**Background**

Pilots who fly through a first-person video link at home want a very small guarded quadcopter, a "tiny whoop", for use indoors. They already own cells, a 2.4 GHz control radio and 5.8 GHz analogue video goggles. The craft has to work with these. It will be built in small lots, 200 a year.

**Goals**

- 75 mm class, measured diagonally between rotor axes.
- Full thrust at least three times the flying weight.
- At least 3 minutes of mixed flying on one cell.
- A steady forward view for the pilot when the craft leans into forward flight.
- Walls and furniture are kept off the blades when the craft brushes against them.
- It flies on after a 1 m fall onto a hard floor, in any attitude.
- The pilot can change a propeller by hand, and can set up the electronics over USB with no cell fitted and the rotors dead.

**Constraints**

- No more than 110 x 110 mm seen from above.
- No more than 28 g without the cell.
- The cell is the pilot's own: one lithium polymer cell, 3.8 V nominal, 450 mAh, 63 x 17 x 6.5 mm, 12.5 g, with a short lead and an A30 two-pin plug. It must slide in and out by hand and stay put in flips.
- Pulling the cell's plug must make the craft dead.
- Used in dry rooms up to 35 °C.

## Design

**Four rotors round one board**

A 75 mm diagonal puts the motors on a 53 mm square. With the 12.5 g cell I plan on 37 g flying, or 0.36 N. Three times that is 1.09 N, so each rotor must pull at least 0.27 N.

I take 40 mm three-blade propellers. In 43 mm rings with a 1.7 mm lip, the craft measures 53 + 43 + 3.4 = 99.4 mm across. A 45 mm propeller would still fit inside 110 mm. But for the same blade shape and motor torque, pull falls as one over diameter, so the larger one gives about a tenth less and needs a bigger guard.

Each propeller is pressed straight onto the 1.5 mm shaft of an 0802 outrunner, 22,000 rpm/V. At 50,000 rpm I estimate 0.32 N a rotor, 1.28 N in all. The motor gives 0.43 mN m per amp: 1.0 mN m steady at 2.3 A and 1.7 mN m at its 4 A peak. Hover needs 0.36/1.28 = 28 % of full pull, so about 1.1 A a motor. The shaft runs in two bronze bushes. A clip under the lower one holds it against the propeller's pull.

The flight board uses the common 25.5 mm post square. Set square to the frame, its posts would stand 19.4 mm from the motor axes, inside the 20 mm sweep of the blades. Turned 45 degrees, they stand 27.8 mm away, which leaves 5.2 mm between each ring's wall and the post's centre. The board's edges then also face the motors, so the motor leads are short.

**A plate that springs**

Each motor hangs on two struts, one to its neighbour at the front or rear and one along the side. They bend inward to meet a cross under the board. A single diagonal arm of the same strength would need about the same total width, but it would take a sideways push in bending. The two struts take it mostly lengthwise, and the side ones also carry the battery straps.

The worst blow for the plate is a fall on one motor. I estimate the craft's tilting inertia at 13,000 g mm², so a blow 37.5 mm out meets only 37/(1 + 37 x 37.5²/13,000) = 7.4 g. From 1 m that is 0.07 J. The struts are 1.8 mm wide and 2 mm thick. At 40 N on the motor each carries 20 N over some 25 mm, and 500 N mm over 1.2 mm³ is about 415 MPa, the laminate's strength lengthwise. Crosswise it is about 345 MPa, so the struts that run that way allow only 33 N. With an estimated 5.8 mm of travel, that stores ½ x 33 x 5.8 = 96 N mm, or 0.10 J.

The plate is glass epoxy, routed from sheet. Carbon in the same size would save about half a gram, but it conducts under open solder joints and shades the aerials.

**Rings without spokes**

A frame and guard moulded in one would need a mould for 200 a year, and a broken ring would cost the whole frame. I make the guard separate, sintered in nylon and lying flat. Spokes to the motors would stiffen the rings, but the rings start 6.5 mm above the plate, so spokes would have to drop to the motor feet through the rotors' stream. Instead, thick bridges join the rings outside, and four low lugs hang them on the posts.

The outer wall is 1.1 mm thick and 5 mm high with a rounded lip. Toward the board, where nothing can strike, the rings are only 2.8 mm high. The tips clear the ring by 1.5 mm. The price is softness: a few newtons from the side bring a ring to its blades.

**One soft stack on four screws**

Four nylon M2 x 12 screws come up through the plate and serve as studs. On each sit a silicone grommet, a guard lug and then a camera foot, or a nut at the rear. The heights add up to 2 + 6.5 + 1.4 + 2.2 = 12.1 mm, so a screw turned until its tip is flush squeezes the 7 mm grommet by about 0.5 mm. There is no hard stop, so flush is the setting, and threadlocker for plastics holds it.

The flight board floats in the grommets' necks, which keeps rotor shake from the gyro. The camera gains less, because the screws tie its feet to the plate up and down.

**The camera behind its hoop**

I choose a 14 mm nano camera with an M7 lens and tilt it up 20 degrees, so that it looks level when the craft leans 20 degrees forward. Its cage is sintered nylon, with tapped feet on three posts.

A hoop that only grips the lens would slip in a hard knock and let the camera be pushed out of the back. Here four 1.1 mm shoulders lie between holder and lens head. They meet the head over about 4 mm², so they reach this nylon's strength, some 50 MPa, at about 200 N. The legs yield well before that. The glass lies 0.2 mm behind the hoop's face. The shoulders stand 0.6 mm behind the head so the lens can reach focus. Silicone then locks its thread, and another dab holds the camera's board, soft enough to let a knock close the gap.

**Cell, leads and heat**

The cell lies across the craft under the plate, in two rubber straps. A foam pad, 3 mm thick and about 2 mm when squeezed, keeps it 0.7 mm off the 1.3 mm screw heads.

Four motors at 4 A and the electronics draw 17 A at full throttle. The A30 plug stands 15 A steady and 30 A in bursts. Two 20 AWG leads run from it to the board. There is no fuse, since a blown one would drop the craft. Pulling the plug is the stop.

The motor leads pass more than 3 mm under the blades. USB feeds the processor, gyro and receiver through a diode and leaves the motors, camera and transmitter dead. The video transmitter sits on foam tape over the processor, at its lowest power until the craft is armed.

At steady load I estimate 4.1 W lost in the flight board. From 13 cm² in still air, at 15 W/m²K, that would mean a rise of 210 K. The board depends on the rotors' draught. So the firmware, which as yet disarms only on a lost radio link, must also disarm the craft unasked when a rotor jams or the throttle has stood at zero for 5 s. In that time even the full 4.1 W would warm the 1.3 g board by only about 16 K. A free fall from a 3 m ceiling lasts 0.8 s, so a flip or dive indoors should end well before the delay does.

**Building and mending**

Straps and battery pad go on the plate first, then the motors, then the four screws. The motor controllers are loaded before the board goes down. Motor, power and transmitter leads are soldered from above, and the guard and video aerial follow. The camera is focused in its mount on the bench. Then the mount and nut go on, and its three leads are soldered from below through the plate's windows.

Propellers come last. One takes about 50 N on or off, more than the plate's 33 N, so the plate must be held right at the motor's foot.

**Check**

- 75 mm diagonal: met, 74.95 mm.
- 110 mm square: met, 99.4 mm.
- 28 g without cell: estimated at 24.5 g, to be weighed.
- Thrust three times weight: estimated at 3.5, to be tested.
- 3 minutes: hover draws about 4.5 A for the motors and 0.8 A for the rest. 80 % of the cell then lasts 4 minutes. Mixed flying is to be tested.
- Steady forward view: to be tested, with the camera's stiff path to the plate in mind.
- Walls kept off the blades: missed from above and below, not shown from the side. A few newtons from the side use up the 1.5 mm between ring and tips, so the force of a light brush must be worked out and the ring stiffened to bear it. From above and below the rotors are open, and a sharp edge can reach the blades. Bars across the rings must stop it; the model has none yet. A harder knock rubs the ring on the tips.
- 1 m fall in any attitude: missed. The plate should pass on a motor, by estimate. But a ring pushed up or down at its edge yields from about 6 N, and the camera mount from about 70 N from above or 35 N at 45 degrees. The whole fall is 0.36 J, which at 70 N needs 5 mm of travel that the cage lacks. Before release, each ring must be held at its outer edge too, at some cost in pull and weight, and the camera mount must take up the fall and spring back, which may cost some steadiness of view. The model that follows does neither yet.
- Propeller change by hand: to be tested. It takes about 50 N with the foot backed, and drawing a propeller off puts that pull on the shaft's small clip, whose hold must be calculated first.
- USB set-up without a cell: met, once the camera's red lead is pushed off the socket.
- Cell fit: to be tested. The straps are 17.5 mm wide inside for the 17 mm cell, but 6.5 mm high for 8.5 mm of cell and pad. To reach round both they must stretch by about a quarter of their length, and the push that slides the cell in has yet to be worked out.
- Cell held in flips: to be tested. I estimate 3 N from the two straps against the cell's 0.43 N at full thrust.
- Plug as stop: met. The cell is the only supply in flight, and both its leads run through the plug.
- Pilot's radio and goggles: the 2.4 GHz receiver and the 5.8 GHz transmitter are aboard; both links are to be tested.
- Rooms at 35 °C: board temperature in flight to be tested. The craft must not idle armed on a bench, so the firmware must be made to disarm it before release. That this never trips in a flip or dive is to be tested too.
- 200 a year: met. No made piece needs a mould.

The motor controllers' pin layout and the crystals' load capacitors must be confirmed before boards are ordered.

design.py (build123d, millimetres) builds the pieces and their assembly, and ends with product, the parts list, where each made piece names the folder of its shop programs. Its other words: bodies: what moves as one, the first standing still; joins: how the copies of a body hold; joints: a tree, each at 0 in the pose drawn; cables: drawn only; order: each copy with the way it comes from, and how far; show: about six seconds of the product at work; yearly: how many are made in a year; spec: the ratings, loads, sizes and flows of such a product; drives: what moves each axis; balances: it walks, flies, swims or balances. Part 1 of 2:

FILE: design.py
"""Hachidori V2: a guarded 75 mm FPV quadcopter. The nose points to -y, the craft's left to +x."""
import math

from build123d import *


# Layout
MOTOR_PITCH = 53  # 75 on the diagonal
POST_PITCH = 25.5  # standard whoop board square, turned 45 degrees
ARM = MOTOR_PITCH / 2
POST_R = POST_PITCH / math.sqrt(2)
STRAP_DROP = 8  # the empty straps hang so far under the plate; in use the craft stands on its cell
PLATE_T = 2
DECK = STRAP_DROP + PLATE_T

# Frame plate
STRUT_W = 1.8
END_APEX = 22.5  # front and rear struts bend in to here
SIDE_APEX = 23
CROSS_W = 2.4  # cross between the posts, under the board
CROSS_HUB_D = 11  # seat of the battery pad
EYE_D = 5
POST_HOLE = 2.2  # M2
PAD_D = 6
PAD_LOBE_D = 3.4
MOTOR_HOLE = 1.6  # M1.4
SHAFT_RELIEF = 3.2
TAB_X, TAB_Y = 21.5, 9.5
TAB_D = 4.6
TAB_HOLE = POST_HOLE
PLATE_FILLET = 1

# Battery straps and pad, for a 1S 450 mAh stick of 63 x 17 x 6.5 that lies across the craft
STRAP_T = 1.5
STRAP_W = 1.5
STRAP_BEND = 7
BARB_W, BARB_H, BARB_LAND = 3.2, 1.6, 0.6
TAIL_W, TAIL_L = 1, 3.8
COLLAR_H = 1.2  # stop under the tab
BATTERY_PAD_D, BATTERY_PAD_T = 10, 3  # squeezed by a third, it still keeps the cell off the screw heads

# Motor 0802, from the face of its foot
FOOT_PCD = 6.6  # standard whoop motor foot, 3 x M1.4
FOOT_THREAD, FOOT_THREAD_PITCH = 1.4, 0.3
FOOT_T, FOOT_D, FOOT_LOBE_D = 1.8, 5.2, 2.6
TUBE_D, TUBE_TOP, STATOR_SEAT_D = 3.4, 5.6, 3.9
BUSH_D, BUSH_L, BUSH_PLAY = 2.6, 1.4, 0.04
BUSH_Z = (0.4, TUBE_TOP - BUSH_L)
CLIP_D, CLIP_T, CLIP_GROOVE = 2.4, 0.25, 1.1
WASHER_D, WASHER_T = 2.4, 0.15
END_PLAY = 0.05  # at each end of the bearing tube
CLIP_Z = BUSH_Z[0] - END_PLAY - CLIP_T
SHAFT_D, SHAFT_TAIL = 1.5, 0.6
STATOR_D, STATOR_Z, STATOR_H, TEETH = 8.3, 3.2, 2, 9
YOKE_D, TOOTH_W, SHOE_T, SLOT_W = 4.2, 0.6, 0.3, 0.6
COIL_IN, COIL_OUT, COIL_T = 2.3, 3.7, 0.45
BELL_D, BELL_Z = 11.2, 3
RING_T, RING_H = 0.4, 2.4
MAGNETS, MAGNET_T, MAGNET_H, MAGNET_ARC = 12, 0.9, 2.2, 25
CAP_Z = BELL_Z + RING_H
CAP_RIM, CAP_UNDER, CAP_BOSS_D = 0.9, 0.5, 2.8
PROP_SEAT, SEAT_D = 7.2, 5
# Three wide and three deeply bevelled windows in turn; half of each outline as (out, across), under the cap and on top of it
WINDOW_PAIRS = 3
WIDE_WINDOW = ([(2.6, 0.7), (3.8, 1.8), (4.3, 1.6), (4.7, 0.6)], [(2.4, 0.9), (3.8, 2.4), (4.7, 2.2), (5.3, 0.8)])
DEEP_WINDOW = ([(3.3, 0.2), (3.9, 0.8), (4.3, 0.8), (4.5, 0.3)], [(2.4, 0.5), (3.9, 2), (4.9, 2), (5.3, 0.7)])
MOTOR_SCREW_L, MOTOR_HEAD_D, MOTOR_HEAD_H = 3.5, 2.5, 0.8

# Propeller, 40 mm, three blades
HUB_D, HUB_H = 6.6, 5.4
HUB_BORE = SHAFT_D - 0.01  # sold 0.02 to 0.05 under the shaft; drawn as it has settled on it
HUB_RECESS_D, HUB_RECESS = 4.6, 0.15
HUB_WALL = 0.6  # the hub is cored out from below
BLADES = 3
# radius, leading edge (across, up), trailing edge (across, up), thickness
BLADE_ROWS = [
    (2.0, 1.4, 4.5, -2.0, 0.7, 0.7),
    (6.0, 2.8, 5.0, -2.7, 0.7, 0.6),
    (10.0, 3.2, 4.9, -3.5, 0.9, 0.55),
    (14.0, 2.2, 4.3, -4.9, 1.3, 0.45),
    (16.5, 0.7, 3.6, -6.2, 1.8, 0.4),
    (18.2, -1.4, 3.0, -6.9, 2.1, 0.35),
    (19.1, -3.6, 2.6, -5.9, 2.3, 0.3),
]
BLADE_CAMBER = 0.07
# x side, y side, sense seen from above (1 anticlockwise), angle of the first blade
ROTORS = {
    "front right": (-1, -1, -1, 32),
    "front left": (1, -1, 1, 7),
    "rear left": (1, 1, -1, 72),
    "rear right": (-1, 1, 1, 1),
}

# Stack
GROMMET_D, GROMMET_H, GROMMET_NECK = 4.6, 6.5, 3  # as fitted: squeezed by 0.5 when the screws' tips are flush
BOARD_LIFT, BOARD_T = 3.6, 1
BOARD_SIDE, BOARD_EAR_D, BOARD_FILLET = 25, 5, 1.5
BOARD_Z = DECK + BOARD_LIFT
BOARD_TOP = BOARD_Z + BOARD_T
BOARD_TURN = 45
STACK_THREAD, STACK_THREAD_PITCH, STACK_SCREW_L = 2, 0.4, 12
STACK_HEAD_D, STACK_HEAD_H = 3.8, 1.3
NUT_FLATS, NUT_H, NUT_CHAMFER = 4, 2, 0.3
LEAD_IN = 0.3  # at the mouths that the screws enter
CHIP_SIDE, CHIP_H = 7, 0.6  # UFQFPN-48
USB_Y = 12.2
USB_W, USB_D, USB_H, USB_WALL = 7.5, 2.45, 6, 0.3  # upright micro-B, mouth 6.9 x 1.85
USB_CORNER, USB_FLOOR = 0.9, 1.5
FOAM_SIDE, FOAM_T = 9, 4  # carries the video transmitter
VIDEO_W, VIDEO_L, VIDEO_T = 14.5, 13, 0.8
VIDEO_AT = (-2.2, 1.4)
VIDEO_Z = BOARD_TOP + CHIP_H + FOAM_T
VIDEO_TOP = VIDEO_Z + VIDEO_T
AERIAL_SOCKET = (2.8, 0)  # U.FL, on the video board
UFL_D, UFL_H, AERIAL_NECK = 2, 1.2, 1.9

# Guard
GUARD_Z = DECK + GROMMET_H
RING_D, GUARD_WALL, GUARD_H = 43, 1.1, 5
LIP_W, LIP_H, LIP_INNER_R, LIP_OUTER_R = 1.7, 2, 0.9, 0.6
BRIDGE_R, BRIDGE_T, BRIDGE_FACE_R = 7, 1.6, 7.5  # the bridges are thick all the way down
INNER_H, INNER_EDGE_R = 2.8, 0.35  # the rings are low where they face the board
RAMP_FROM, RAMP_TO, RAMP_H = 30.5, 33, 4
LUG_D, LUG_T, LUG_ARM_W, LUG_HOLE, LUG_FILLET = 4.8, 1.4, 1.8, POST_HOLE, 1
LUG_SEAT_D, LUG_RISE_D, LUG_ARM_H = 5, 7, 2.4  # beside the seat, the arms rise toward the rings

# Camera, 14 mm nano size; depths run along its axis from the front of its board
CAMERA_TILT = 20
CAMERA_Y, CAMERA_UP = -5.8, 8.4  # up from the mount's soles
CAMERA_SIDE, CAMERA_BOARD_T, CAMERA_CORNER = 14, 0.8, 0.8
HOLDER_SIDE, HOLDER_L, HOLDER_CORNER = 8.6, 3.6, 2
NOSE_D, NOSE_TO = 8, 5.2  # the holder's threaded nose
LENS_THREAD, LENS_THREAD_PITCH, LENS_REAR = 7, 0.35, 2.2  # standard M7 lens mount
LENS_D, LENS_FROM, LENS_TO = 10, 5.6, 8.3
GLASS_D, GLASS_EDGE, GLASS_RISE, GLASS_SEAT = 8.2, 0.4, 0.5, 7.5
PUPIL_D, PUPIL_SEAT = 3.6, 5.7

# Camera mount, from the soles of its feet
MOUNT_Z = GUARD_Z + LUG_T
SOLE_D, SOLE_H, SOLE_EDGE_R = 4.4, 2.2, 0.5  # its five turns of thread bear about 100 N; the grommet pulls with 2 N
SOLE_PILOT = 1.6  # sintered at core size and tapped M2: a nylon screw forms its thread in flexible filament, but not in nylon
BACK_T, STEP_SIDE, STEP_T, COLLAR_D = 1.6, 12, 2.4, 14.6
HOOP_D, HOOP_FROM, HOOP_TO = 13.8, 6.2, 8.6  # the hoop's face stands 0.2 before the glass
BAR_AT, BAR_W = 3.9, 2.2
CAMERA_PLAY = 0.3
HOOP_BORE = LENS_D + CAMERA_PLAY
FOCUS_ROOM = 0.6  # the lens can be screwed in so far past its focus
SEAT_FROM, SEAT_TO = HOLDER_L + CAMERA_PLAY, LENS_FROM - FOCUS_ROOM  # four shoulders inside the bars, behind the lens's head
LEG_FACE, LEG_EDGE_R, LEG_BLEND_R = 13.6, 0.9, 2  # outer face from the craft's middle
LEG_ROOT_X, LEG_SWEEP = 8, 47  # the inner face leaves the camera's plane here, at this angle
LEG_ARCH, LEG_CROWN, LEG_TOE, LEG_TOE_H = 2.8, 6.4, 2, 2
FLARE_R, FLARE_DROP = 3, 3.2  # the back plate's sides sweep out into the legs, so far under the camera's axis
CHIN_H, CHIN_W = 5.2, 4.4

# Wire pads of the flight board, in its own frame
MOTOR_PAD_EDGE, MOTOR_PAD_PITCH = 11.5, 2.7  # three plated holes at the middle of each edge, open to the iron from either side
POWER_PADS = {"plus": (-6.1, 11.1), "minus": (-8.6, 11.1)}
SIGNAL_PADS = {
    "transmitter 5 V": (-9.4, 0.2), "transmitter ground": (-9.4, -2.5), "video out": (-11.5, -4.9), "control": (-11.5, -6.5), "aerial": (11.5, -6.2),
}
CAMERA_PADS = {"video in": (-11.5, -6.5), "camera 5 V": (11.5, 8.3), "camera ground": (11.5, 6.8)}  # underneath, over the plate's windows
MOTOR_WIRE, SIGNAL_WIRE, POWER_WIRE, AERIAL_WIRE = 0.8, 0.8, 1.8, 1.2
ON_PAD = 0.3  # a soldered lead's axis over the copper

# Video aerial and battery plug
COAX_D, SLEEVE_D, TIP_D = 1.2, 1.9, 0.6
AERIAL_WAY = (-0.61, 0.6, 0.52)
COAX_L, SLEEVE_L, TIP_L = 21, 13, 4.5
CUFF_D, CUFF_L = 2.3, 3  # where the heat-shrink covers the sleeve's solder joint
PLUG_L, PLUG_W, PLUG_H = 9, 6.4, 3.6  # A30, the size of BT2.0
PLUG_SLEEVE_D, PLUG_SLEEVE_L = 2.4, 4  # heat-shrink over each solder joint
PLUG_PIN_D, PLUG_PIN_PITCH, PLUG_MOUTH = 1, 3, 4.5
PLUG_AT, PLUG_TURN = (-29.5, 26.2), 166

BOTTOM = (Align.CENTER, Align.CENTER, Align.MIN)
TOP = (Align.CENTER, Align.CENTER, Align.MAX)
CAMERA_PLANE = Plane(
    origin=(0, CAMERA_Y, CAMERA_UP),
    x_dir=(1, 0, 0),
    z_dir=(0, -math.cos(math.radians(CAMERA_TILT)), math.sin(math.radians(CAMERA_TILT))),
)


def polar(radius, angle):
    return (radius * math.cos(math.radians(angle)), radius * math.sin(math.radians(angle)))


# Each foot points one lobe outward along the diagonal.
MOTOR_FEET = [Location((sx * ARM, sy * ARM), math.degrees(math.atan2(sy, sx))) for sx, sy, _, _ in ROTORS.values()]
MOTOR_SCREWS = [foot * Pos(*polar(FOOT_PCD / 2, a)) for foot in MOTOR_FEET for a in (0, 120, 240)]
POSTS = [polar(POST_R, a) for a in (180, 270, 0, 90)]  # right, front, left, rear
TABS = [(sx * TAB_X, sy * TAB_Y) for sx in (-1, 1) for sy in (-1, 1)]


def corners(sketch):
    """The vertices of a sketch at which its outline has a kink."""
    found = []
    for vertex in sketch.vertices():
        point = Vector(vertex)
        ways = [e.tangent_at(end) for e in sketch.edges() for end in (0, 1) if (e @ end - point).length < 1e-5]
        if abs(ways[0].dot(ways[1])) < 0.999:
            found.append(vertex)
    return found


def make_frame_plate():
    # A 1 m fall on one motor puts 0.07 J into them; the rest sets the craft turning.
    with BuildPart() as plate:
        with BuildSketch():
            for sx, sy, _, _ in ROTORS.values():
                for apex in ((0, sy * END_APEX), (sx * SIDE_APEX, 0)):
                    span = Vector(sx * ARM, sy * ARM) - Vector(apex)
                    with Locations(Vector(apex) + span / 2):
                        SlotCenterToCenter(span.length, STRUT_W, rotation=math.degrees(math.atan2(span.Y, span.X)))
            Rectangle(2 * SIDE_APEX, CROSS_W)
            Rectangle(CROSS_W, 2 * END_APEX)
            Circle(CROSS_HUB_D / 2)
            with Locations(*POSTS):
                Circle(EYE_D / 2)
            with Locations(*TABS):
                Circle(TAB_D / 2)
            with Locations(*MOTOR_FEET):
                Circle(PAD_D / 2)
            with Locations(*MOTOR_SCREWS):
                Circle(PAD_LOBE_D / 2)
            offset(amount=PLATE_FILLET)
            offset(amount=-PLATE_FILLET)
        extrude(amount=PLATE_T)
        for places, d in ((POSTS, POST_HOLE), (TABS, TAB_HOLE), (MOTOR_FEET, SHAFT_RELIEF), (MOTOR_SCREWS, MOTOR_HOLE)):
            with Locations(*places):
                Hole(d / 2)
    return plate.part


def make_guard():
    inner, middle = RING_D / 2, (RING_D + GUARD_WALL) / 2
    meet = math.degrees(math.acos(ARM / (middle + BRIDGE_R)))  # where a bridge runs into a ring
    bridge = ARM + (middle + BRIDGE_R) * math.sin(math.radians(meet))
    swell = LIP_W - GUARD_WALL
    with BuildPart() as low_rings:
        with BuildSketch():
            with GridLocations(MOTOR_PITCH, MOTOR_PITCH, 2, 2):
                Circle(inner + GUARD_WALL)
                Circle(inner, mode=Mode.SUBTRACT)
        extrude(amount=RAMP_H)
        with BuildSketch(Plane.XZ):
            Polygon((0, 0), (bridge, 0), (bridge, RAMP_H), (RAMP_TO, RAMP_H), (RAMP_FROM, INNER_H), (0, INNER_H), align=None)
        revolve(axis=Axis.Z, mode=Mode.INTERSECT)
        crests = low_rings.faces().filter_by(Plane.XY).group_by(Axis.Z)[1]
        fillet([edge for edge in crests.edges() if edge.length > 2 * GUARD_WALL], INNER_EDGE_R)
    with BuildPart() as guard:
        # Bumper: one lipped wall round the outside of all four rings
        with BuildLine() as path:
            for turn in range(0, 360, 90):
                CenterArc(polar(ARM * math.sqrt(2), turn + 45), middle, turn - 90 + meet, 270 - 2 * meet)
                CenterArc(polar(bridge, turn), BRIDGE_R, turn + 90 + meet, 180 - 2 * meet)
        start = Vector(ARM, ARM) + Vector(polar(middle, meet - 90))
        outward = Vector(polar(1, meet - 90))
        with BuildSketch(Plane(origin=start - outward * GUARD_WALL / 2, x_dir=outward, z_dir=outward.cross(Vector(0, 0, 1)))) as wall:
            Polygon((0, 0), (GUARD_WALL, 0), (GUARD_WALL, GUARD_H - LIP_H), (LIP_W, GUARD_H - LIP_H + swell), (LIP_W, GUARD_H), (0, GUARD_H), align=None)
            crown = wall.vertices().group_by(Axis.Y)[-1].sort_by(Axis.X)
            fillet(crown[0], LIP_INNER_R)
            fillet(wall.vertices().group_by(Axis.Y)[-1].sort_by(Axis.X)[-1], LIP_OUTER_R)
        sweep(path=path.wire())
        add(low_rings.part)
        with BuildSketch():
            with PolarLocations(bridge, 4):
                Circle(BRIDGE_R)
            with PolarLocations(bridge - BRIDGE_R - GUARD_WALL / 2 + BRIDGE_T + BRIDGE_FACE_R, 4):
                Circle(BRIDGE_FACE_R, mode=Mode.SUBTRACT)
            Circle(bridge - BRIDGE_R / 2, mode=Mode.INTERSECT)
        extrude(amount=GUARD_H - LIP_H + swell)
        # Lugs: an eye on each post, with an arm to the ring on either side
        with BuildSketch() as lugs:
            with PolarLocations(POST_R, 4):
                Rectangle(LUG_ARM_W, 2 * (MOTOR_PITCH - RING_D))
                Circle(LUG_D / 2)
            with GridLocations(MOTOR_PITCH, MOTOR_PITCH, 2, 2):
                Circle(inner + GUARD_WALL)
            fillet(corners(lugs), LUG_FILLET)
            with GridLocations(MOTOR_PITCH, MOTOR_PITCH, 2, 2):
                Circle(middle, mode=Mode.SUBTRACT)
            Circle(RAMP_FROM - 5, mode=Mode.INTERSECT)
        extrude(amount=LUG_ARM_H)
        with Locations(*POSTS):
            with Locations((0, 0, LUG_T)):
                Cone(LUG_SEAT_D / 2, LUG_RISE_D / 2, LUG_ARM_H - LUG_T, align=BOTTOM, mode=Mode.SUBTRACT)
            Hole(LUG_HOLE / 2)
            Cone(LUG_HOLE / 2 + LEAD_IN, LUG_HOLE / 2, LEAD_IN, align=BOTTOM, mode=Mode.SUBTRACT)
    return guard.part


def make_camera_mount():
    # It first yields at 70 N on the hoop from above and 35 N at 45 degrees, and then stretches rather than cracks.
    half = POST_PITCH / 2
    with BuildPart() as flank:
        # Leg: an arch from the side foot to the front foot, highest where it joins the back plate
        face = Plane(origin=polar(LEG_FACE, -45), x_dir=polar(1, 45), z_dir=polar(1, -45))
        with BuildSketch(face):
            with BuildLine():
                ThreePointArc((LEG_TOE - half, 0), (0, LEG_ARCH), (half - LEG_TOE, 0))
                Polyline(
                    (half - LEG_TOE, 0), (half, 0), (half, LEG_TOE_H), (1, LEG_CROWN), (3 - half, CHIN_H),
                    (1.5 - half, LEG_TOE_H), (-half, LEG_TOE_H), (-half, 0), (LEG_TOE - half, 0),
                )
            make_face()
        extrude(amount=-half)
        outside = flank.faces().sort_by(Axis(face.origin, face.z_dir))[-1]
        fillet(outside.edges().filter_by(GeomType.LINE).sort_by(SortBy.LENGTH)[-2:], LEG_EDGE_R)
        split(bisect_by=Plane.YZ)
    with BuildPart() as mount:
        # Cage: flared back plate with a step and a round collar, four corner bars and the hoop
        with BuildSketch(CAMERA_PLANE):
            with Locations((0, -FLARE_DROP - 0.5)):
                Rectangle(CAMERA_SIDE + 2 * FLARE_R, FLARE_R + 0.5, align=(Align.CENTER, Align.MIN))
            with Locations((0, FLARE_R - FLARE_DROP)), GridLocations(CAMERA_SIDE + 2 * FLARE_R, 1, 2, 1):
                Circle(FLARE_R, mode=Mode.SUBTRACT)
            RectangleRounded(CAMERA_SIDE, CAMERA_SIDE, CAMERA_CORNER)
        extrude(amount=BACK_T, both=True)
        with BuildSketch(CAMERA_PLANE):
            RectangleRounded(STEP_SIDE, STEP_SIDE, CAMERA_CORNER)
            Circle(COLLAR_D / 2)
            Rectangle(STEP_SIDE, 2 * COLLAR_D, mode=Mode.INTERSECT)
        extrude(amount=STEP_T)
        with BuildSketch(CAMERA_PLANE):
            with GridLocations(2 * BAR_AT, 2 * BAR_AT, 2, 2):
                RectangleRounded(BAR_W, BAR_W, 0.4)
        extrude(amount=HOOP_FROM + 1)
        with BuildPart() as hoop:
            # A drop shape, whose flanks run down to the chin at 45 degrees
            x, y = polar(HOOP_D / 2, -45)
            with BuildSketch(CAMERA_PLANE.offset(HOOP_FROM)):
                with BuildLine():
                    ThreePointArc((x, y), (0, HOOP_D / 2), (-x, y))
                    FilletPolyline((-x, y), (-CHIN_W / 2, y - x + CHIN_W / 2), (CHIN_W / 2, y - x + CHIN_W / 2), (x, y), radius=1)
                make_face()
            extrude(amount=HOOP_TO - HOOP_FROM)
            fillet(hoop.faces().filter_by(CAMERA_PLANE).edges(), 0.5)
        # Chin: from the hoop down to the front foot
        with BuildSketch(Plane.YZ):
            chin = CAMERA_PLANE.from_local_coords((0, 1 - HOOP_D / 2, HOOP_TO - 0.2))
            Polygon((chin.Y, chin.Z), (chin.Y - 0.4, CHIN_H), (chin.Y - 0.4, LEG_TOE_H), (chin.Y + 4, CHIN_H - 1), align=None)
        extrude(amount=CHIN_W / 2, both=True)
        add(flank.part)
        add(mirror(flank.part, Plane.YZ, mode=Mode.PRIVATE))
        # One face behind: the seat of the camera's board, which curves on into the inner sides of the legs
        with BuildSketch(Plane(origin=CAMERA_PLANE.origin, x_dir=(1, 0, 0), z_dir=CAMERA_PLANE.y_dir)):
            run, back = polar(2 * POST_R, LEG_SWEEP)
            with BuildLine():
                FilletPolyline((-LEG_ROOT_X - run, back), (-LEG_ROOT_X, 0), (LEG_ROOT_X, 0), (LEG_ROOT_X + run, back), radius=LEG_BLEND_R)
                Line((LEG_ROOT_X + run, back), (-LEG_ROOT_X - run, back))
            make_face()
        extrude(amount=POST_R, both=True, mode=Mode.SUBTRACT)
        with BuildPart(mode=Mode.PRIVATE) as sole:
            Cylinder(SOLE_D / 2, SOLE_H, align=BOTTOM)
            fillet(sole.edges().group_by(Axis.Z)[-1], SOLE_EDGE_R)
        with Locations(*POSTS[:3]):
            add(sole.part)
            Cylinder(SOLE_PILOT / 2, SOLE_H + 1, align=BOTTOM, mode=Mode.SUBTRACT)
            Cone(SOLE_PILOT / 2 + LEAD_IN, SOLE_PILOT / 2, LEAD_IN, align=BOTTOM, mode=Mode.SUBTRACT)
        # The camera goes in from behind, clocked by its square holder, and its lens is screwed in from the front.
        with BuildSketch(CAMERA_PLANE):
            RectangleRounded(HOLDER_SIDE + CAMERA_PLAY, HOLDER_SIDE + CAMERA_PLAY, HOLDER_CORNER)
        extrude(amount=SEAT_FROM, mode=Mode.SUBTRACT)
        with Locations(CAMERA_PLANE.offset(BACK_T)):
            Cylinder(HOOP_BORE / 2, SEAT_FROM - BACK_T, align=BOTTOM, mode=Mode.SUBTRACT)
        with Locations(CAMERA_PLANE.offset(HOOP_TO)):
            CounterSinkHole(HOOP_BORE / 2, HOOP_BORE / 2 + LEAD_IN, depth=HOOP_TO - SEAT_TO, counter_sink_angle=90)
            Hole((NOSE_D + CAMERA_PLAY) / 2, depth=HOOP_TO)
    return mount.part


def make_battery_strap():
    # Cut flat as a U. Each tail drops through its tab and stands 2 out of it; pliers pull the barb through with about 10 N (7 MPa in the tail).
    # The cell stretches the strap by a quarter.
    with BuildPart() as strap:
        with BuildSketch() as loop:
            Rectangle(2 * TAB_Y + STRAP_W, DECK, align=(Align.CENTER, Align.MIN))
            fillet(loop.vertices().group_by(Axis.Y)[0], STRAP_BEND)
            with Locations((0, STRAP_W)):
                RectangleRounded(2 * TAB_Y - STRAP_W, 2 * DECK, STRAP_BEND - STRAP_W, align=(Align.CENTER, Align.MIN), mode=Mode.SUBTRACT)
            with Locations((-TAB_Y, DECK), (TAB_Y, DECK)):
                Polygon((-BARB_W / 2, 0), (BARB_W / 2, 0), (BARB_W / 2, BARB_LAND), (TAIL_W / 2, BARB_H), (-TAIL_W / 2, BARB_H), (-BARB_W / 2, BARB_LAND), align=None)
                Rectangle(TAIL_W, BARB_H + TAIL_L, align=(Align.CENTER, Align.MIN))
            with Locations((-TAB_Y, STRAP_DROP), (TAB_Y, STRAP_DROP)):
                Rectangle(BARB_W, COLLAR_H, align=(Align.CENTER, Align.MAX))
        extrude(amount=STRAP_T)
    return strap.part


def make_battery_pad():
    with BuildPart() as pad:
        Cylinder(BATTERY_PAD_D / 2, BATTERY_PAD_T, align=BOTTOM)
    return pad.part


def make_foam_pad():
    with BuildPart() as pad:
        with BuildSketch():
            RectangleRounded(FOAM_SIDE, FOAM_SIDE, 1)
        extrude(amount=FOAM_T)
    return pad.part


def make_flight_board():
    with BuildPart() as board:
        with BuildSketch() as outline:
            Rectangle(BOARD_SIDE, BOARD_SIDE)
            with GridLocations(POST_PITCH, POST_PITCH, 2, 2):
                Circle(BOARD_EAR_D / 2)
            fillet(corners(outline), BOARD_FILLET)
        extrude(amount=BOARD_T)
        with GridLocations(POST_PITCH, POST_PITCH, 2, 2):
            Hole(GROMMET_NECK / 2)
    return board.part


def make_processor():
    with BuildPart() as chip:
        Box(CHIP_SIDE, CHIP_SIDE, CHIP_H, align=BOTTOM)
    return chip.part


def make_usb_socket():
    with BuildPart() as socket:
        with BuildSketch() as shell:
            Rectangle(USB_W, USB_D)
            chamfer(shell.vertices().group_by(Axis.Y)[-1], USB_CORNER)  # keys the plug
            fillet(shell.vertices(), 2 * USB_WALL)
        extrude(amount=USB_H)
        with BuildSketch(Plane.XY.offset(USB_FLOOR)):
            offset(shell.sketch_local, -USB_WALL)
        extrude(amount=USB_H, mode=Mode.SUBTRACT)
        with Locations((0, -0.3, 0)):
            Box(5, 0.6, USB_H - 1.2, align=BOTTOM)  # tongue with the five contacts
    return socket.part


def make_grommet():
    with BuildPart() as grommet:
        with BuildSketch(Plane.XZ) as section:
            with Locations((STACK_THREAD / 2, 0)):
                Rectangle((GROMMET_D - STACK_THREAD) / 2, GROMMET_H, align=Align.MIN)
            fillet(section.vertices().group_by(Axis.X)[-1], 0.5)
            with Locations((GROMMET_NECK / 2, BOARD_LIFT)):
                Rectangle(GROMMET_D, BOARD_T, align=Align.MIN, mode=Mode.SUBTRACT)
        revolve(axis=Axis.Z)
    return grommet.part


def cross_head_screw(d, length, head_d, head_h):
    with BuildPart() as screw:
        Cylinder(head_d / 2, head_h, align=BOTTOM)
        fillet(screw.edges().group_by(Axis.Z)[-1], head_h / 2)
        Cylinder(d / 2, length, align=TOP)
        chamfer(screw.edges().group_by(Axis.Z)[0], d / 10)
        with BuildSketch(Plane.XY.offset(head_h)):
            Rectangle(head_d * 0.55, d / 4)
            Rectangle(d / 4, head_d * 0.55)
        extrude(amount=-head_h * 0.7, mode=Mode.SUBTRACT)
    return screw.part


def make_stack_screw():
    return cross_head_screw(STACK_THREAD, STACK_SCREW_L, STACK_HEAD_D, STACK_HEAD_H)


def make_motor_screw():
    return cross_head_screw(FOOT_THREAD, MOTOR_SCREW_L, MOTOR_HEAD_D, MOTOR_HEAD_H)


def make_stack_nut():
    with BuildPart() as nut:
        with BuildSketch():
            RegularPolygon(NUT_FLATS / 2, 6, major_radius=False)
        extrude(amount=NUT_H)
        with BuildSketch(Plane.XZ) as section:
            Rectangle(NUT_FLATS / 2 + 2 * NUT_CHAMFER, NUT_H, align=Align.MIN)
            chamfer(section.vertices().group_by(Axis.X)[-1], 2 * NUT_CHAMFER + 0.1)
        revolve(axis=Axis.Z, mode=Mode.INTERSECT)
        Hole(STACK_THREAD / 2)
    return nut.part


def make_motor_base():
    with BuildPart() as base:
        with BuildSketch() as foot:
            Circle(FOOT_D / 2)
            with PolarLocations(FOOT_PCD / 2, 3):
                Circle(FOOT_LOBE_D / 2)
            fillet(corners(foot), 1)
        extrude(amount=FOOT_T)
        Cylinder(STATOR_SEAT_D / 2, STATOR_Z, align=BOTTOM)
        Cylinder(TUBE_D / 2, TUBE_TOP, align=BOTTOM)
        Hole(BUSH_D / 2)
        with PolarLocations(FOOT_PCD / 2, 3):
            Hole(FOOT_THREAD / 2)
    return base.part


def ring(outer_d, inner_d, height):
    with BuildPart() as part:
        Cylinder(outer_d / 2, height, align=BOTTOM)
        Hole(inner_d / 2)
    return part.part


def make_motor_bush():
    return ring(BUSH_D, SHAFT_D + BUSH_PLAY, BUSH_L)


def make_motor_washer():
    return ring(WASHER_D, SHAFT_D, WASHER_T)


def make_motor_flux_ring():
    return ring(BELL_D, BELL_D - 2 * RING_T, RING_H)


def make_motor_clip():
    with BuildPart() as clip:
        add(ring(CLIP_D, CLIP_GROOVE, CLIP_T))
        Box(CLIP_D, CLIP_GROOVE * 0.8, CLIP_T, align=(Align.MIN, Align.CENTER, Align.MIN), mode=Mode.SUBTRACT)
    return clip.part


def make_motor_stator():
    with BuildPart() as stator:
        with BuildSketch():
            Circle(STATOR_D / 2)
            Circle(STATOR_D / 2 - SHOE_T, mode=Mode.SUBTRACT)
            with PolarLocations(STATOR_D / 2, TEETH, 180 / TEETH):
                Rectangle(1, SLOT_W, mode=Mode.SUBTRACT)
            with PolarLocations(0, TEETH):
                Rectangle((STATOR_D - SHOE_T) / 2, TOOTH_W, align=(Align.MIN, Align.CENTER))
            Circle(YOKE_D / 2)
        extrude(amount=STATOR_H)
        Hole(TUBE_D / 2)
    return stator.part


def make_motor_winding():
    # Nine coils, and the ring of wire that links them under the stator
    with BuildPart() as coil:
        with BuildSketch(Plane.YZ.offset(COIL_IN)):
            RectangleRounded(TOOTH_W + 2 * COIL_T, STATOR_H + 2 * COIL_T, COIL_T + 0.1)
            Rectangle(TOOTH_W, STATOR_H, mode=Mode.SUBTRACT)
        extrude(amount=COIL_OUT - COIL_IN)
    with BuildPart() as winding:
        with PolarLocations(0, TEETH):
            add(coil.part)
        with BuildSketch(Plane.XY.offset(-STATOR_H / 2 - 0.2)):
            Circle(COIL_IN + 0.5)
            Circle(COIL_IN + 0.1, mode=Mode.SUBTRACT)
        extrude(amount=-COIL_T)
    return winding.part


def make_motor_magnet():
    with BuildPart() as magnet:
        with BuildSketch(Plane.XZ):
            with Locations((BELL_D / 2 - RING_T - MAGNET_T, 0)):
                Rectangle(MAGNET_T, MAGNET_H, align=(Align.MIN, Align.CENTER))
        revolve(axis=Axis.Z, revolution_arc=MAGNET_ARC)
    return magnet.part


def make_motor_bell():
    rim, top, boss = BELL_D / 2, PROP_SEAT - CAP_Z, TUBE_TOP + END_PLAY + WASHER_T - CAP_Z
    windows = []
    for outlines in (WIDE_WINDOW, DEEP_WINDOW):
        with BuildPart() as window:
            for z, half in zip((-0.1, top + 0.1), outlines):
                with BuildSketch(Plane.XY.offset(z)):
                    Polygon(*[(out, -across) for out, across in half], *half[::-1], align=None)
            loft(ruled=True)
        windows.append(window.part)
    with BuildPart() as bell:
        with BuildSketch(Plane.XZ):
            Polygon(
                (SHAFT_D / 2, boss), (CAP_BOSS_D / 2, boss), (CAP_BOSS_D / 2, CAP_UNDER), (STATOR_D / 2, CAP_UNDER), (STATOR_D / 2 + 0.3, 0),
                (rim, 0), (rim, CAP_RIM - 0.2), (rim - 0.3, CAP_RIM + 0.1), (SEAT_D / 2, top), (SHAFT_D / 2, top), align=None,
            )
        revolve(axis=Axis.Z)
        for k, window in enumerate(windows):
            with PolarLocations(0, WINDOW_PAIRS, k * 180 / WINDOW_PAIRS):
                add(window, mode=Mode.SUBTRACT)
    return bell.part


def make_motor_shaft():
    with BuildPart() as shaft:
        with Locations((0, 0, -SHAFT_TAIL)):
            Cylinder(SHAFT_D / 2, SHAFT_TAIL + PROP_SEAT + HUB_H, align=BOTTOM)
        chamfer(shaft.edges().filter_by(GeomType.CIRCLE), 0.2)
        with Locations((0, 0, CLIP_Z)):
            add(ring(SHAFT_D + 1, CLIP_GROOVE, CLIP_T), mode=Mode.SUBTRACT)
    return shaft.part


def make_propeller_ccw():
    with BuildPart() as blade:
        for radius, lead_y, lead_z, trail_y, trail_z, thick in BLADE_ROWS:
            lead, trail = Vector(lead_y, lead_z), Vector(trail_y, trail_z)
            chord = trail - lead
            up = Vector(chord.Y, -chord.X).normalized()
            spine = [(lead + chord * t + up * (4 * t * (1 - t) * BLADE_CAMBER * chord.length), thick * f / 2) for t, f in ((0.08, 0.7), (0.35, 1), (0.7, 0.7), (1, 0.3))]
            upper, lower = [p + up * h for p, h in spine], [p - up * h for p, h in spine]
            with BuildSketch(Plane.YZ.offset(radius)):
                with BuildLine():
                    Spline(lead, *upper)
                    Line(upper[-1], lower[-1])
                    Spline(*lower[::-1], lead)
                make_face()
        loft()
    with BuildPart() as prop:
        Cylinder(HUB_D / 2, HUB_H, align=BOTTOM)
        fillet(prop.edges().group_by(Axis.Z)[-1], 0.3)
        with PolarLocations(0, BLADES):
            add(blade.part)
        with BuildSketch(Plane.XY.offset(HUB_H)):
            Circle(HUB_RECESS_D / 2)
            Circle(SHAFT_D / 2 + 0.4, mode=Mode.SUBTRACT)
        extrude(amount=-HUB_RECESS, mode=Mode.SUBTRACT)
        with BuildSketch():
            Circle(HUB_D / 2 - HUB_WALL)
            Circle(SHAFT_D / 2 + HUB_WALL + 0.2, mode=Mode.SUBTRACT)
        extrude(amount=HUB_H - HUB_WALL, mode=Mode.SUBTRACT)
        Hole(HUB_BORE / 2)
    return prop.part


def make_propeller_cw():
    return mirror(make_propeller_ccw(), Plane.XZ)


def make_camera_board():
    with BuildPart() as board:
        with BuildSketch():
            RectangleRounded(CAMERA_SIDE, CAMERA_SIDE, CAMERA_CORNER)
        extrude(amount=-CAMERA_BOARD_T)
        Box(4.5, 4, 0.7, align=BOTTOM)  # image sensor
        with Locations((0, 2, -CAMERA_BOARD_T)):
            Box(6, 6, 0.8, align=TOP)  # video processor
    return board.part


def make_camera_holder():
    with BuildPart() as holder:
        with BuildSketch():
            RectangleRounded(HOLDER_SIDE, HOLDER_SIDE, HOLDER_CORNER)
        extrude(amount=HOLDER_L)
        Cylinder(NOSE_D / 2, NOSE_TO, align=BOTTOM)
        Hole(LENS_THREAD / 2)
    return holder.part


def make_camera_barrel():
    with BuildPart() as barrel:
        with Locations((0, 0, LENS_FROM)):
            Cylinder(LENS_THREAD / 2, LENS_FROM - LENS_REAR, align=TOP)
            Cylinder(LENS_D / 2, LENS_TO - LENS_FROM, align=BOTTOM)
        chamfer(barrel.edges().group_by(Axis.Z)[-1], 0.3)
        with BuildSketch(Plane.XZ):
            Polygon(
                (0, LENS_REAR), (2.4, LENS_REAR), (1, LENS_REAR + 1), (1, PUPIL_SEAT), (PUPIL_D / 2, PUPIL_SEAT), (PUPIL_D / 2, GLASS_SEAT - 0.8), (2.8, GLASS_SEAT - 0.5), (2.8, GLASS_SEAT),
                (GLASS_D / 2, GLASS_SEAT), (GLASS_D / 2, LENS_TO), (0, LENS_TO), align=None,
            )
        revolve(axis=Axis.Z, mode=Mode.SUBTRACT)
    return barrel.part


def lens(d, edge, rise):
    with BuildPart() as glass:
        with BuildSketch(Plane.XZ):
            with BuildLine():
                Polyline((0, edge + rise), (0, 0), (d / 2, 0), (d / 2, edge))
                TangentArc((0, edge + rise), (d / 2, edge), tangent=(1, 0))
            make_face()
        revolve(axis=Axis.Z)
    return glass.part


def make_camera_front_lens():
    return lens(GLASS_D, GLASS_EDGE, GLASS_RISE)


def make_camera_inner_lens():
    return lens(PUPIL_D, 1, 0.6)


VIDEO_PADS = [(-VIDEO_W / 2 + 1.2 + 1.5 * k, VIDEO_L / 2 - 1.4) for k in range(4)]  # video, control, ground, 5 V


def make_video_transmitter():
    with BuildPart() as unit:
        with BuildSketch():
            RectangleRounded(VIDEO_W, VIDEO_L, 0.5)
        extrude(amount=VIDEO_T)
        with Locations((0, 0, VIDEO_T)):
            with Locations(*VIDEO_PADS):
                Box(1, 1.8, 0.15, align=BOTTOM)
            with Locations((-3.8, -2.6)):
                Box(5, 5, 0.5, align=BOTTOM)  # transmitter chip
            with Locations((4.2, 4), (4.6, -4.4)):
                Box(2.5, 2, 0.6, align=BOTTOM)  # amplifier and crystal
            with Locations((-6, 2)), GridLocations(1.1, 1, 2, 1):
                Box(0.5, 1, 0.4, align=BOTTOM)
            with Locations(AERIAL_SOCKET):
                Cylinder(UFL_D / 2, UFL_H, align=BOTTOM)
    return unit.part


def make_video_aerial():
    way, neck = Vector(AERIAL_WAY).normalized(), Vector(0, 0, AERIAL_NECK)
    with BuildPart() as aerial:
        with Locations((0, 0, 0.3)):
            Cylinder(UFL_D / 2 + 0.3, UFL_H + 1.1, align=BOTTOM)
        with Locations(Plane(origin=neck, z_dir=way)):
            Cylinder(COAX_D / 2, COAX_L, align=BOTTOM)
            with Locations((0, 0, COAX_L)):
                Cylinder(SLEEVE_D / 2, SLEEVE_L, align=BOTTOM)
                Cylinder(CUFF_D / 2, CUFF_L, align=BOTTOM)
                Cone(COAX_D / 2, CUFF_D / 2, CUFF_D - COAX_D, align=TOP)
        Cylinder(UFL_D / 2, UFL_H, align=BOTTOM, mode=Mode.SUBTRACT)
    return aerial.part


def make_video_aerial_tip():
    with BuildPart() as tip:
        Cylinder(TIP_D / 2, TIP_L, align=BOTTOM)
    return tip.part


def make_battery_plug():
    with BuildPart() as plug:
        with BuildSketch(Plane.YZ) as section:
            Rectangle(PLUG_W, PLUG_H)
            chamfer(section.vertices().group_by(Axis.Y)[-1], 0.9)  # keyed against wrong polarity
        extrude(amount=PLUG_L)
        with BuildSketch(Plane.YZ.offset(PLUG_L)):
            RectangleRounded(PLUG_W - 1.2, PLUG_H - 1.4, 0.6)
            with GridLocations(PLUG_PIN_PITCH, 1, 2, 1):
                Circle(PLUG_PIN_D / 2, mode=Mode.SUBTRACT)
        extrude(amount=-PLUG_MOUTH, mode=Mode.SUBTRACT)
        with BuildSketch(Plane.YZ):
            with GridLocations(PLUG_PIN_PITCH, 1, 2, 1):
                Circle(PLUG_SLEEVE_D / 2)
        extrude(amount=-PLUG_SLEEVE_L)
    return plug.part

FEET = [Pos(0, 0, DECK) * foot for foot in MOTOR_FEET]
SPINDLES = [Location((sx * ARM, sy * ARM, DECK), angle) for sx, sy, _, angle in ROTORS.values()]
BOARD = Location((0, 0, BOARD_Z), BOARD_TURN)
CAMERA = Pos(0, 0, MOUNT_Z) * CAMERA_PLANE.location
AERIAL = Pos(VIDEO_AT[0] + AERIAL_SOCKET[0], VIDEO_AT[1] + AERIAL_SOCKET[1], VIDEO_TOP)
PLUG = Location((*PLUG_AT, PLUG_H / 2), PLUG_TURN)
STATOR_MIDDLE = STATOR_Z + STATOR_H / 2

if __name__ == "__main__":
    strap, grommet, stack_screw, motor_screw = make_battery_strap(), make_grommet(), make_stack_screw(), make_motor_screw()
    base, bush, stator, winding = make_motor_base(), make_motor_bush(), make_motor_stator(), make_motor_winding()
    bell, flux_ring, magnet, shaft = make_motor_bell(), make_motor_flux_ring(), make_motor_magnet(), make_motor_shaft()
    washer, clip, cw, ccw = make_motor_washer(), make_motor_clip(), make_propeller_cw(), make_propeller_ccw()
    aerial_end = Vector(0, 0, AERIAL_NECK) + Vector(AERIAL_WAY).normalized() * (COAX_L + SLEEVE_L)
    assembly = Compound(children=[
        Pos(0, 0, STRAP_DROP) * make_frame_plate(),  # Frame plate-1
        Pos(0, 0, GUARD_Z) * make_guard(),  # Guard-1
        Pos(0, 0, MOUNT_Z) * make_camera_mount(),  # Camera mount-1
        *[Plane.YZ.offset(sx * TAB_X - STRAP_T / 2).location * strap for sx in (-1, 1)],  # Battery strap
        Pos(0, 0, STRAP_DROP - BATTERY_PAD_T) * make_battery_pad(),  # Battery pad-1
        BOARD * make_flight_board(),  # Flight board-1
        BOARD * Pos(0, 0, BOARD_T) * make_processor(),  # Processor-1
        Pos(0, USB_Y, BOARD_TOP) * make_usb_socket(),  # USB socket-1
        BOARD * Pos(0, 0, BOARD_T + CHIP_H) * make_foam_pad(),  # Foam pad-1
        Pos(*VIDEO_AT, VIDEO_Z) * make_video_transmitter(),  # Video transmitter-1
        AERIAL * make_video_aerial(),  # Video aerial-1
        AERIAL * Plane(origin=aerial_end, z_dir=AERIAL_WAY).location * make_video_aerial_tip(),  # Video aerial tip-1
        *[Pos(*post, DECK) * grommet for post in POSTS],  # Grommet
        *[Pos(*post, STRAP_DROP) * Rot(180, 0, 0) * stack_screw for post in POSTS],  # Stack screw
        Pos(*POSTS[3], MOUNT_Z) * make_stack_nut(),  # Stack nut-1
        CAMERA * make_camera_board(),  # Camera board-1
        CAMERA * make_camera_holder(),  # Camera holder-1
        CAMERA * make_camera_barrel(),  # Camera barrel-1
        CAMERA * Pos(0, 0, GLASS_SEAT) * make_camera_front_lens(),  # Camera front lens-1
        CAMERA * Pos(0, 0, PUPIL_SEAT) * make_camera_inner_lens(),  # Camera inner lens-1
        PLUG * make_battery_plug(),  # Battery plug-1
        *[Pos(0, 0, STRAP_DROP) * place * Rot(180, 0, 0) * motor_screw for place in MOTOR_SCREWS],  # Motor screw
        *[foot * base for foot in FEET],  # Motor base
        *[foot * Pos(0, 0, z) * bush for foot in FEET for z in BUSH_Z],  # Motor bush
        *[foot * Pos(0, 0, STATOR_Z) * stator for foot in FEET],  # Motor stator
        *[foot * Pos(0, 0, STATOR_MIDDLE) * winding for foot in FEET],  # Motor winding
        *[spindle * shaft for spindle in SPINDLES],  # Motor shaft
        *[spindle * Pos(0, 0, CAP_Z) * bell for spindle in SPINDLES],  # Motor bell
        *[spindle * Pos(0, 0, BELL_Z) * flux_ring for spindle in SPINDLES],  # Motor flux ring
        *[spindle * Location((0, 0, STATOR_MIDDLE), k * 360 / MAGNETS) * magnet for spindle in SPINDLES for k in range(MAGNETS)],  # Motor magnet
        *[spindle * Pos(0, 0, TUBE_TOP + END_PLAY) * washer for spindle in SPINDLES],  # Motor washer
        *[spindle * Pos(0, 0, CLIP_Z) * clip for spindle in SPINDLES],  # Motor clip
        *[spindle * Pos(0, 0, PROP_SEAT) * cw for spindle in SPINDLES[0::2]],  # Propeller CW
        *[spindle * Pos(0, 0, PROP_SEAT) * ccw for spindle in SPINDLES[1::2]],  # Propeller CCW
    ])


def copies(name, count):
    return [f"{name}-{k}" for k in range(1, count + 1)]


def at(place, x=0, y=0, z=0):
    return tuple(round(v, 2) for v in (place * Pos(x, y, z)).position)


def cable(d, colour, *points):
    """A lead on the frame; it passes each point heading from the one before to the one after."""
    path = [Vector(p) for p in points]
    ways = [(path[min(k + 1, len(path) - 1)] - path[max(k - 1, 0)]).normalized() for k in range(len(path))]
    return {"d": d, "finish": f"{colour} plastic", "through": [["frame", list(p), [round(v, 3) for v in way]] for p, way in zip(path, ways)]}


def pad(name):
    """Where a lead lies on a signal pad of the flight board: the camera's are underneath, the others on top."""
    return at(BOARD, *CAMERA_PADS[name], -ON_PAD) if name in CAMERA_PADS else at(BOARD, *SIGNAL_PADS[name], BOARD_T + ON_PAD)


def motor_leads(name, routes):
    """Three phases from under the winding, along their routes, into the plated holes at the board's nearest edge."""
    sx, sy, _, _ = ROTORS[name]
    edge = Location((0, 0, 0), math.degrees(math.atan2(sy, sx)))
    z = BOARD_TOP + ON_PAD if name == "rear right" else BOARD_Z - ON_PAD
    return [
        cable(
            MOTOR_WIRE, "black", at(edge, ARM * math.sqrt(2) - 2.9, k * MOTOR_WIRE, DECK + 2.3), at(edge, ARM * math.sqrt(2) - 6, k * MOTOR_WIRE, DECK + 2.2),
            *route, at(edge, MOTOR_PAD_EDGE, k * MOTOR_PAD_PITCH, z),
        )
        for k, route in zip((-1, 0, 1), routes)
    ]


VIDEO_WIRES = [(VIDEO_AT[0] + x, VIDEO_AT[1] + y, VIDEO_TOP + 0.45) for x, y in VIDEO_PADS]
CAMERA_WIRES = [at(CAMERA, x, -3.4, -CAMERA_BOARD_T - 0.1) for x in (-5.8, -4.4, -3)]  # 5 V, video, ground

# Rails
#   Cell: 1S lithium polymer with a short lead, 450 mAh, 3.8 V (4.35 full), 17 A peak. It is the pilot's, slides into the straps,
#     and is not fitted here. Keyed A30 plug > two white 20 AWG leads > the board's power holes and inner planes.
#     Pulling the plug is the stop. As on all such craft there is no fuse or cut-off, which would drop it in flight:
#     the processor reads the cell and warns at 3.3 V.
#   5 V, 0.5 A: step-up converter on the cell; feeds camera (0.1 A), display chip (0.06 A) and video transmitter (0.3 A at full power).
#   3.3 V, 0.1 A: low-dropout regulator, fed by USB through a diode or else by the cell; feeds processor, gyro and radio receiver.
#     The craft is set up on USB alone, with motors, camera and transmitter dead. A TVS array at the socket guards its two data lines.
# Loads and inputs
#   Each motor, 4 A peak: own controller and three half bridges on the cell's rail > three black leads. No brake, no encoder:
#     the controller reads the idle phase through 1k. The firmware disarms all four when the radio link is lost.
#   Camera: red, black and yellow leads to the flight board, whose display chip writes the cell's voltage and the warning into the video.
#     The red one has slack to be pushed off the USB socket.
#   Video transmitter: yellow (video), green (control), black and red leads; its aerial is on the U.FL socket.
#     The green lead keeps it at its lowest power until the craft is armed and the rotors cool it.
#   Gyro and cell voltage: on the flight board. Radio receiver: on the flight board, with the upright red aerial wire,
#     which is 14 long and tuned by a coil.
CABLES = [
    *motor_leads("front right", [
        [(-19.8, -15.9, 12.2), (-18.6, -12, 12.2), (-19.2, -7.4, 12.2), (-16.4, -4.2, 12.2), (-12.8, -4.6, 12.2)],
        [(-18.4, -16.2, 13.1), (-16.4, -11, 13.1), (-16.2, -7.4, 12.3), (-13.2, -6.2, 11.8), (-10.2, -7.2, 12.2)],
        [(-19.4, -17.4, 11.2), (-17, -11.8, 11.2), (-14.6, -8.4, 11.2), (-11.4, -8.6, 11.6), (-8.6, -10.2, 12.8)],
    ]),
    *motor_leads("front left", [
        [(21.2, -17.8, 12.4), (21, -13, 13.2), (19.2, -9.8, 13.4), (15.6, -8.4, 13.2), (10, -10.2, 13)],
        [(22.2, -17.8, 13.2), (24.4, -12.8, 13.6), (22.2, -8.4, 13.8), (17.6, -6.4, 13.4), (12, -7.4, 12.6)],
        [(23.2, -17.6, 11.6), (23.2, -12.8, 12.4), (22.4, -7.2, 12.6), (18.4, -4.4, 12.4), (13.4, -4.8, 12.8)],
    ]),
    *motor_leads("rear left", [
        [(22.6, 17, 11.8), (23.6, 12.4, 12.6), (22.6, 7.8, 12.8), (18.8, 6, 12.6), (14, 5.4, 12.8)],
        [(21.4, 17.6, 12.6), (21, 13, 13.2), (18.8, 8.6, 13.2), (12.6, 7.6, 12.8)],
        [(20.2, 18, 11.6), (19.6, 13.4, 12.2), (16.8, 10.2, 12), (10.6, 10.2, 12.6)],
    ]),
    *motor_leads("rear right", [
        [(-18.4, 21.4, 12.4), (-14, 22.6, 12.2), (-10, 21.2, 12.4), (-7.8, 16.8, 13.4), (-7.6, 13, 14.9)],
        [(-23, 16.6, 11.4), (-22, 13, 12.6), (-18.8, 10, 13), (-14.6, 8.8, 14.2), (-11, 8.4, 15)],
        [(-24.6, 17, 12.4), (-24.4, 11.8, 13.4), (-21.8, 7.6, 13.2), (-16.4, 6.2, 13.8), (-12.8, 6.2, 14.9)],
    ]),
    cable(POWER_WIRE, "white", at(PLUG, -PLUG_SLEEVE_L, -PLUG_PIN_PITCH / 2), (-21.4, 25.4, 2.2), (-16, 23.8, 3.2), (-10.6, 20.2, 4.8), (-8.6, 14, 6.6), (-10.2, 7.8, 8.4), (-11.8, 4.4, 10.8), at(BOARD, *POWER_PADS["plus"])),
    cable(POWER_WIRE, "white", at(PLUG, -PLUG_SLEEVE_L, PLUG_PIN_PITCH / 2), (-21.8, 22.4, 2.2), (-17, 21.4, 3.2), (-12.4, 18.4, 4.8), (-10.8, 13, 6.6), (-12.4, 6.4, 8.4), (-13.7, 2.6, 10.8), at(BOARD, *POWER_PADS["minus"])),
    cable(SIGNAL_WIRE, "red", CAMERA_WIRES[0], (-5.6, -1.6, 23), (-3.4, 4.2, 23.4), (1.2, 11, 23.2), (3.8, 14.6, 20.8), (4.2, 15.8, 16.6), (3.8, 15.6, 13.6), pad("camera 5 V")),
    cable(SIGNAL_WIRE, "black", CAMERA_WIRES[2], (0, -2, 23.4), (3.4, 2, 22.8), (4.6, 8, 22), (5.6, 12.4, 19.8), (5.6, 14.4, 16.4), (5, 14.4, 13.6), pad("camera ground")),
    cable(SIGNAL_WIRE, "yellow", CAMERA_WIRES[1], (-5.8, -2.8, 22.2), (-9, -2, 21.8), (-11, -3, 19.2), (-12, -6, 15.8), (-11.6, -10.6, 14.6), (-8.8, -13.2, 14), (-5.8, -13.6, 13.3), pad("video in")),
    cable(SIGNAL_WIRE, "yellow", VIDEO_WIRES[0], (-5.8, 2.6, 22.4), (-3.6, -1, 22.3), (-1.9, -5.1, 20.8), (-2.8, -8.2, 17.6), pad("video out")),
    cable(SIGNAL_WIRE, "#12a88c", VIDEO_WIRES[1], (-4.8, 2.8, 22.1), (-2.4, -1.6, 21.4), (-0.8, -5.2, 20.8), (-1.4, -8.6, 17.8), pad("control")),
    cable(SIGNAL_WIRE, "black", VIDEO_WIRES[2], (-5.8, 3, 21.2), (-5, 0, 21.6), (-4.6, -2.4, 21.2), (-4.6, -5.3, 20.7), (-4.8, -7.4, 17.6), pad("transmitter ground")),
    cable(SIGNAL_WIRE, "red", VIDEO_WIRES[3], (-4.2, 2.8, 21), (-6, -0.8, 21), (-6.8, -5.2, 20.7), (-7, -6.6, 17.8), pad("transmitter 5 V")),
    cable(AERIAL_WIRE, "red", pad("aerial"), (12.6, 3.2, 19), (12.6, 3.6, 23), (12.1, 5.1, 26.3), (11.3, 6.4, 28.6)),
]

MOTOR = "brushless outrunner motor 0802, 22000 KV, 1S, 4 A, shaft 1.5"
CAMERA_UNIT = "FPV nano camera 14 x 14, 5 V 0.5 W, with M7 lens holder"
LENS_UNIT = "camera lens 2.1 mm, M7 x 0.35"
AERIAL_UNIT = "5.8 GHz sleeve dipole aerial with U.FL plug"
ROTOR_PARTS = ("Motor shaft", "Motor bell", "Motor flux ring", "Motor washer", "Motor clip")
PROPELLERS = ["Propeller CW-1", "Propeller CCW-1", "Propeller CW-2", "Propeller CCW-2"]
TURNING = [[f"{part}-{k + 1}" for part in ROTOR_PARTS] + copies("Motor magnet", 4 * MAGNETS)[k * MAGNETS:(k + 1) * MAGNETS] for k in range(4)]
STANDING = [[f"Motor base-{k}", f"Motor bush-{2 * k - 1}", f"Motor bush-{2 * k}", f"Motor stator-{k}", f"Motor winding-{k}"] for k in range(1, 5)]
UP, DOWN = [0, 0, 1], [0, 0, -1]


def spin(*turns):
    return {name: sense * 360 * count for (name, (_, _, sense, _)), count in zip(ROTORS.items(), turns)}


product = {
    "name": "Hachidori V2 75 mm FPV whoop quadcopter",
    "yearly": 200,
    "pieces": {
        "Frame plate": {"folder": "frame_plate", "material": "FR4", "finish": "#1c1d1f plastic"},
        "Guard": {"folder": "guard", "material": "PA12", "finish": "white plastic"},
        "Camera mount": {
            "folder": "camera_mount", "material": "PA12", "finish": "#232428 plastic",
            "threads": [{"male": False, "d": STACK_THREAD, "pitch": STACK_THREAD_PITCH, "from": [*post, 0], "to": [*post, SOLE_H]} for post in POSTS[:3]],
        },
        "Battery strap": {"folder": "battery_strap", "material": "rubber NR", "finish": "black rubber"},
        "Battery pad": {"folder": "battery_pad", "material": "foam", "finish": "black rubber"},
        "Foam pad": {"folder": "foam_pad", "material": "foam", "finish": "black rubber"},
        "Flight board": {"folder": "flight_board", "material": "FR4", "finish": "black plastic"},
        "Processor": {"bought": "microcontroller STM32F411CEU6, UFQFPN-48", "material": "epoxy", "finish": "black plastic", "grams": 0.1},
        "USB socket": {"bought": "micro-B USB socket, upright, Molex 105133-0001", "material": "stainless steel", "finish": "nickel", "grams": 0.3},
        "Video transmitter": {"bought": "5.8 GHz video transmitter module, 5 V 1.5 W, U.FL socket", "material": "FR4", "finish": "#2b2c26 plastic", "grams": 0.9},
        "Video aerial": {"bought": AERIAL_UNIT, "material": "coaxial cable", "finish": "black rubber", "grams": 0.3},
        "Video aerial tip": {"bought": AERIAL_UNIT, "material": "tinned copper", "finish": "#d8d8d0 plastic", "grams": 0.01},
        "Grommet": {"bought": "damping grommet M2 x 7 for a 3 mm hole", "material": "silicone", "finish": "black rubber", "grams": 0.09},
        "Stack screw": {
            "bought": "nylon pan head screw M2 x 12", "material": "PA6", "finish": "#cfd6de plastic", "grams": 0.06,
            "threads": [{"male": True, "d": STACK_THREAD, "pitch": STACK_THREAD_PITCH, "from": [0, 0, 0], "to": [0, 0, -STACK_SCREW_L]}],
        },
        "Stack nut": {
            "bought": "nylon hexagon nut M2 x 2", "material": "PA6", "finish": "#eeeee6 plastic", "grams": 0.02,
            "threads": [{"male": False, "d": STACK_THREAD, "pitch": STACK_THREAD_PITCH, "from": [0, 0, 0], "to": [0, 0, NUT_H]}],
        },
        "Camera board": {"bought": CAMERA_UNIT, "material": "FR4", "finish": "#45432f plastic", "grams": 0.55},
        "Camera holder": {
            "bought": CAMERA_UNIT, "material": "PC", "finish": "black plastic", "grams": 0.2,
            "threads": [{"male": False, "d": LENS_THREAD, "pitch": LENS_THREAD_PITCH, "from": [0, 0, 1], "to": [0, 0, NOSE_TO]}],
        },
        "Camera barrel": {
            "bought": LENS_UNIT, "material": "PC", "finish": "black plastic", "grams": 0.6,
            "threads": [{"male": True, "d": LENS_THREAD, "pitch": LENS_THREAD_PITCH, "from": [0, 0, LENS_FROM], "to": [0, 0, LENS_REAR]}],
        },
        "Camera front lens": {"bought": LENS_UNIT, "material": "glass", "finish": "#30343a clear", "grams": 0.1},
        "Camera inner lens": {"bought": LENS_UNIT, "material": "glass", "finish": "chrome", "grams": 0.04},  # coated glass
        "Battery plug": {"bought": "battery plug A30, 2 poles, 1S 3.8 V, 15 A steady, 30 A burst", "material": "PA6", "finish": "black plastic", "grams": 0.4},
        "Motor screw": {
            "bought": "pan head screw M1.4 x 3.5 with locking patch", "material": "steel", "finish": "blackened steel", "grams": 0.06,
            "threads": [{"male": True, "d": FOOT_THREAD, "pitch": FOOT_THREAD_PITCH, "from": [0, 0, 0], "to": [0, 0, -MOTOR_SCREW_L]}],
        },
        "Motor base": {
            "bought": MOTOR, "material": "aluminium 7075", "finish": "#b81a6c anodised", "grams": 0.18,
            "threads": [{"male": False, "d": FOOT_THREAD, "pitch": FOOT_THREAD_PITCH, "from": [*polar(FOOT_PCD / 2, a), 0], "to": [*polar(FOOT_PCD / 2, a), FOOT_T]} for a in (0, 120, 240)],
        },
        "Motor bush": {"bought": MOTOR, "material": "sintered bronze", "finish": "bronze", "grams": 0.035},
        "Motor stator": {"bought": MOTOR, "material": "silicon steel", "finish": "blackened steel", "grams": 0.31},
        "Motor winding": {"bought": MOTOR, "material": "copper", "finish": "copper", "grams": 0.34},
        "Motor shaft": {"bought": MOTOR, "material": "stainless steel 420, hardened", "finish": "stainless steel", "grams": 0.18},
        "Motor bell": {"bought": MOTOR, "material": "aluminium 7075", "finish": "#0f9aa0 anodised", "inside": "#d8268c anodised", "grams": 0.17},
        "Motor flux ring": {"bought": MOTOR, "material": "steel", "finish": "#0c8088 paint", "grams": 0.3},
        "Motor magnet": {"bought": MOTOR, "material": "neodymium", "finish": "nickel", "grams": 0.033},
        "Motor washer": {"bought": MOTOR, "material": "brass", "finish": "brass", "grams": 0.004},
        "Motor clip": {"bought": MOTOR, "material": "spring steel", "finish": "blackened steel", "grams": 0.006},
        "Propeller CW": {"bought": "propeller 40 mm, 3 blades, clockwise, bore 1.5", "material": "PC", "finish": "#5a5d63 clear", "grams": 0.36},
        "Propeller CCW": {"bought": "propeller 40 mm, 3 blades, anticlockwise, bore 1.5", "material": "PC", "finish": "#5a5d63 clear", "grams": 0.36},
    },
    "bodies": {"frame": ["Frame plate-1"], **{f"{name} rotor": [*TURNING[k], PROPELLERS[k]] for k, name in enumerate(ROTORS)}},
    "joins": [
        *[[propeller_copy, f"Motor shaft-{k + 1}", "press"] for k, propeller_copy in enumerate(PROPELLERS)],
        ["Processor-1", "Flight board-1", "solder"],
        ["USB socket-1", "Flight board-1", "solder"],
        ["Foam pad-1", "Processor-1", "glue"],
        ["Foam pad-1", "Video transmitter-1", "glue"],
        ["Video aerial-1", "Video transmitter-1", "press"],  # the U.FL plug snaps on
        ["Battery pad-1", "Frame plate-1", "glue"],
        ["Camera board-1", "Camera mount-1", "glue"],  # a dab of silicone against rattle; the cage's shoulders take the blows
        # The stack stays soft, so no preload locks it: each screw is set flush and gets a drop of threadlocker for plastics (about 8 N mm to undo).
        *[[screw, nut, "glue"] for screw, nut in zip(copies("Stack screw", 4), 3 * ["Camera mount-1"] + ["Stack nut-1"])],
        ["Camera barrel-1", "Camera holder-1", "glue"],  # once focused, the lens's thread is locked with a dab of neutral-cure silicone through a side window
        ["Camera front lens-1", "Camera barrel-1", "glue"],  # as sold
    ],
    "joints": [{"name": name, "type": "hinge", "on": "frame", "moves": f"{name} rotor", "at": [sx * ARM, sy * ARM, DECK + STATOR_MIDDLE], "axis": UP} for name, (sx, sy, _, _) in ROTORS.items()],
    # Direct drive, 0.43 mN m/A: 2.3 A steady, 4 A at full throttle; 50,000 rpm under load give 0.32 N a rotor, 3.5 times the flying weight in all
    "drives": [{"joint": name, "by": [f"Motor stator-{k + 1}", f"Motor bell-{k + 1}"], "rated": 0.001, "peak": 0.0017, "speed": 300000, "brake": False} for k, name in enumerate(ROTORS)],
    "balances": True,
    "cables": CABLES,
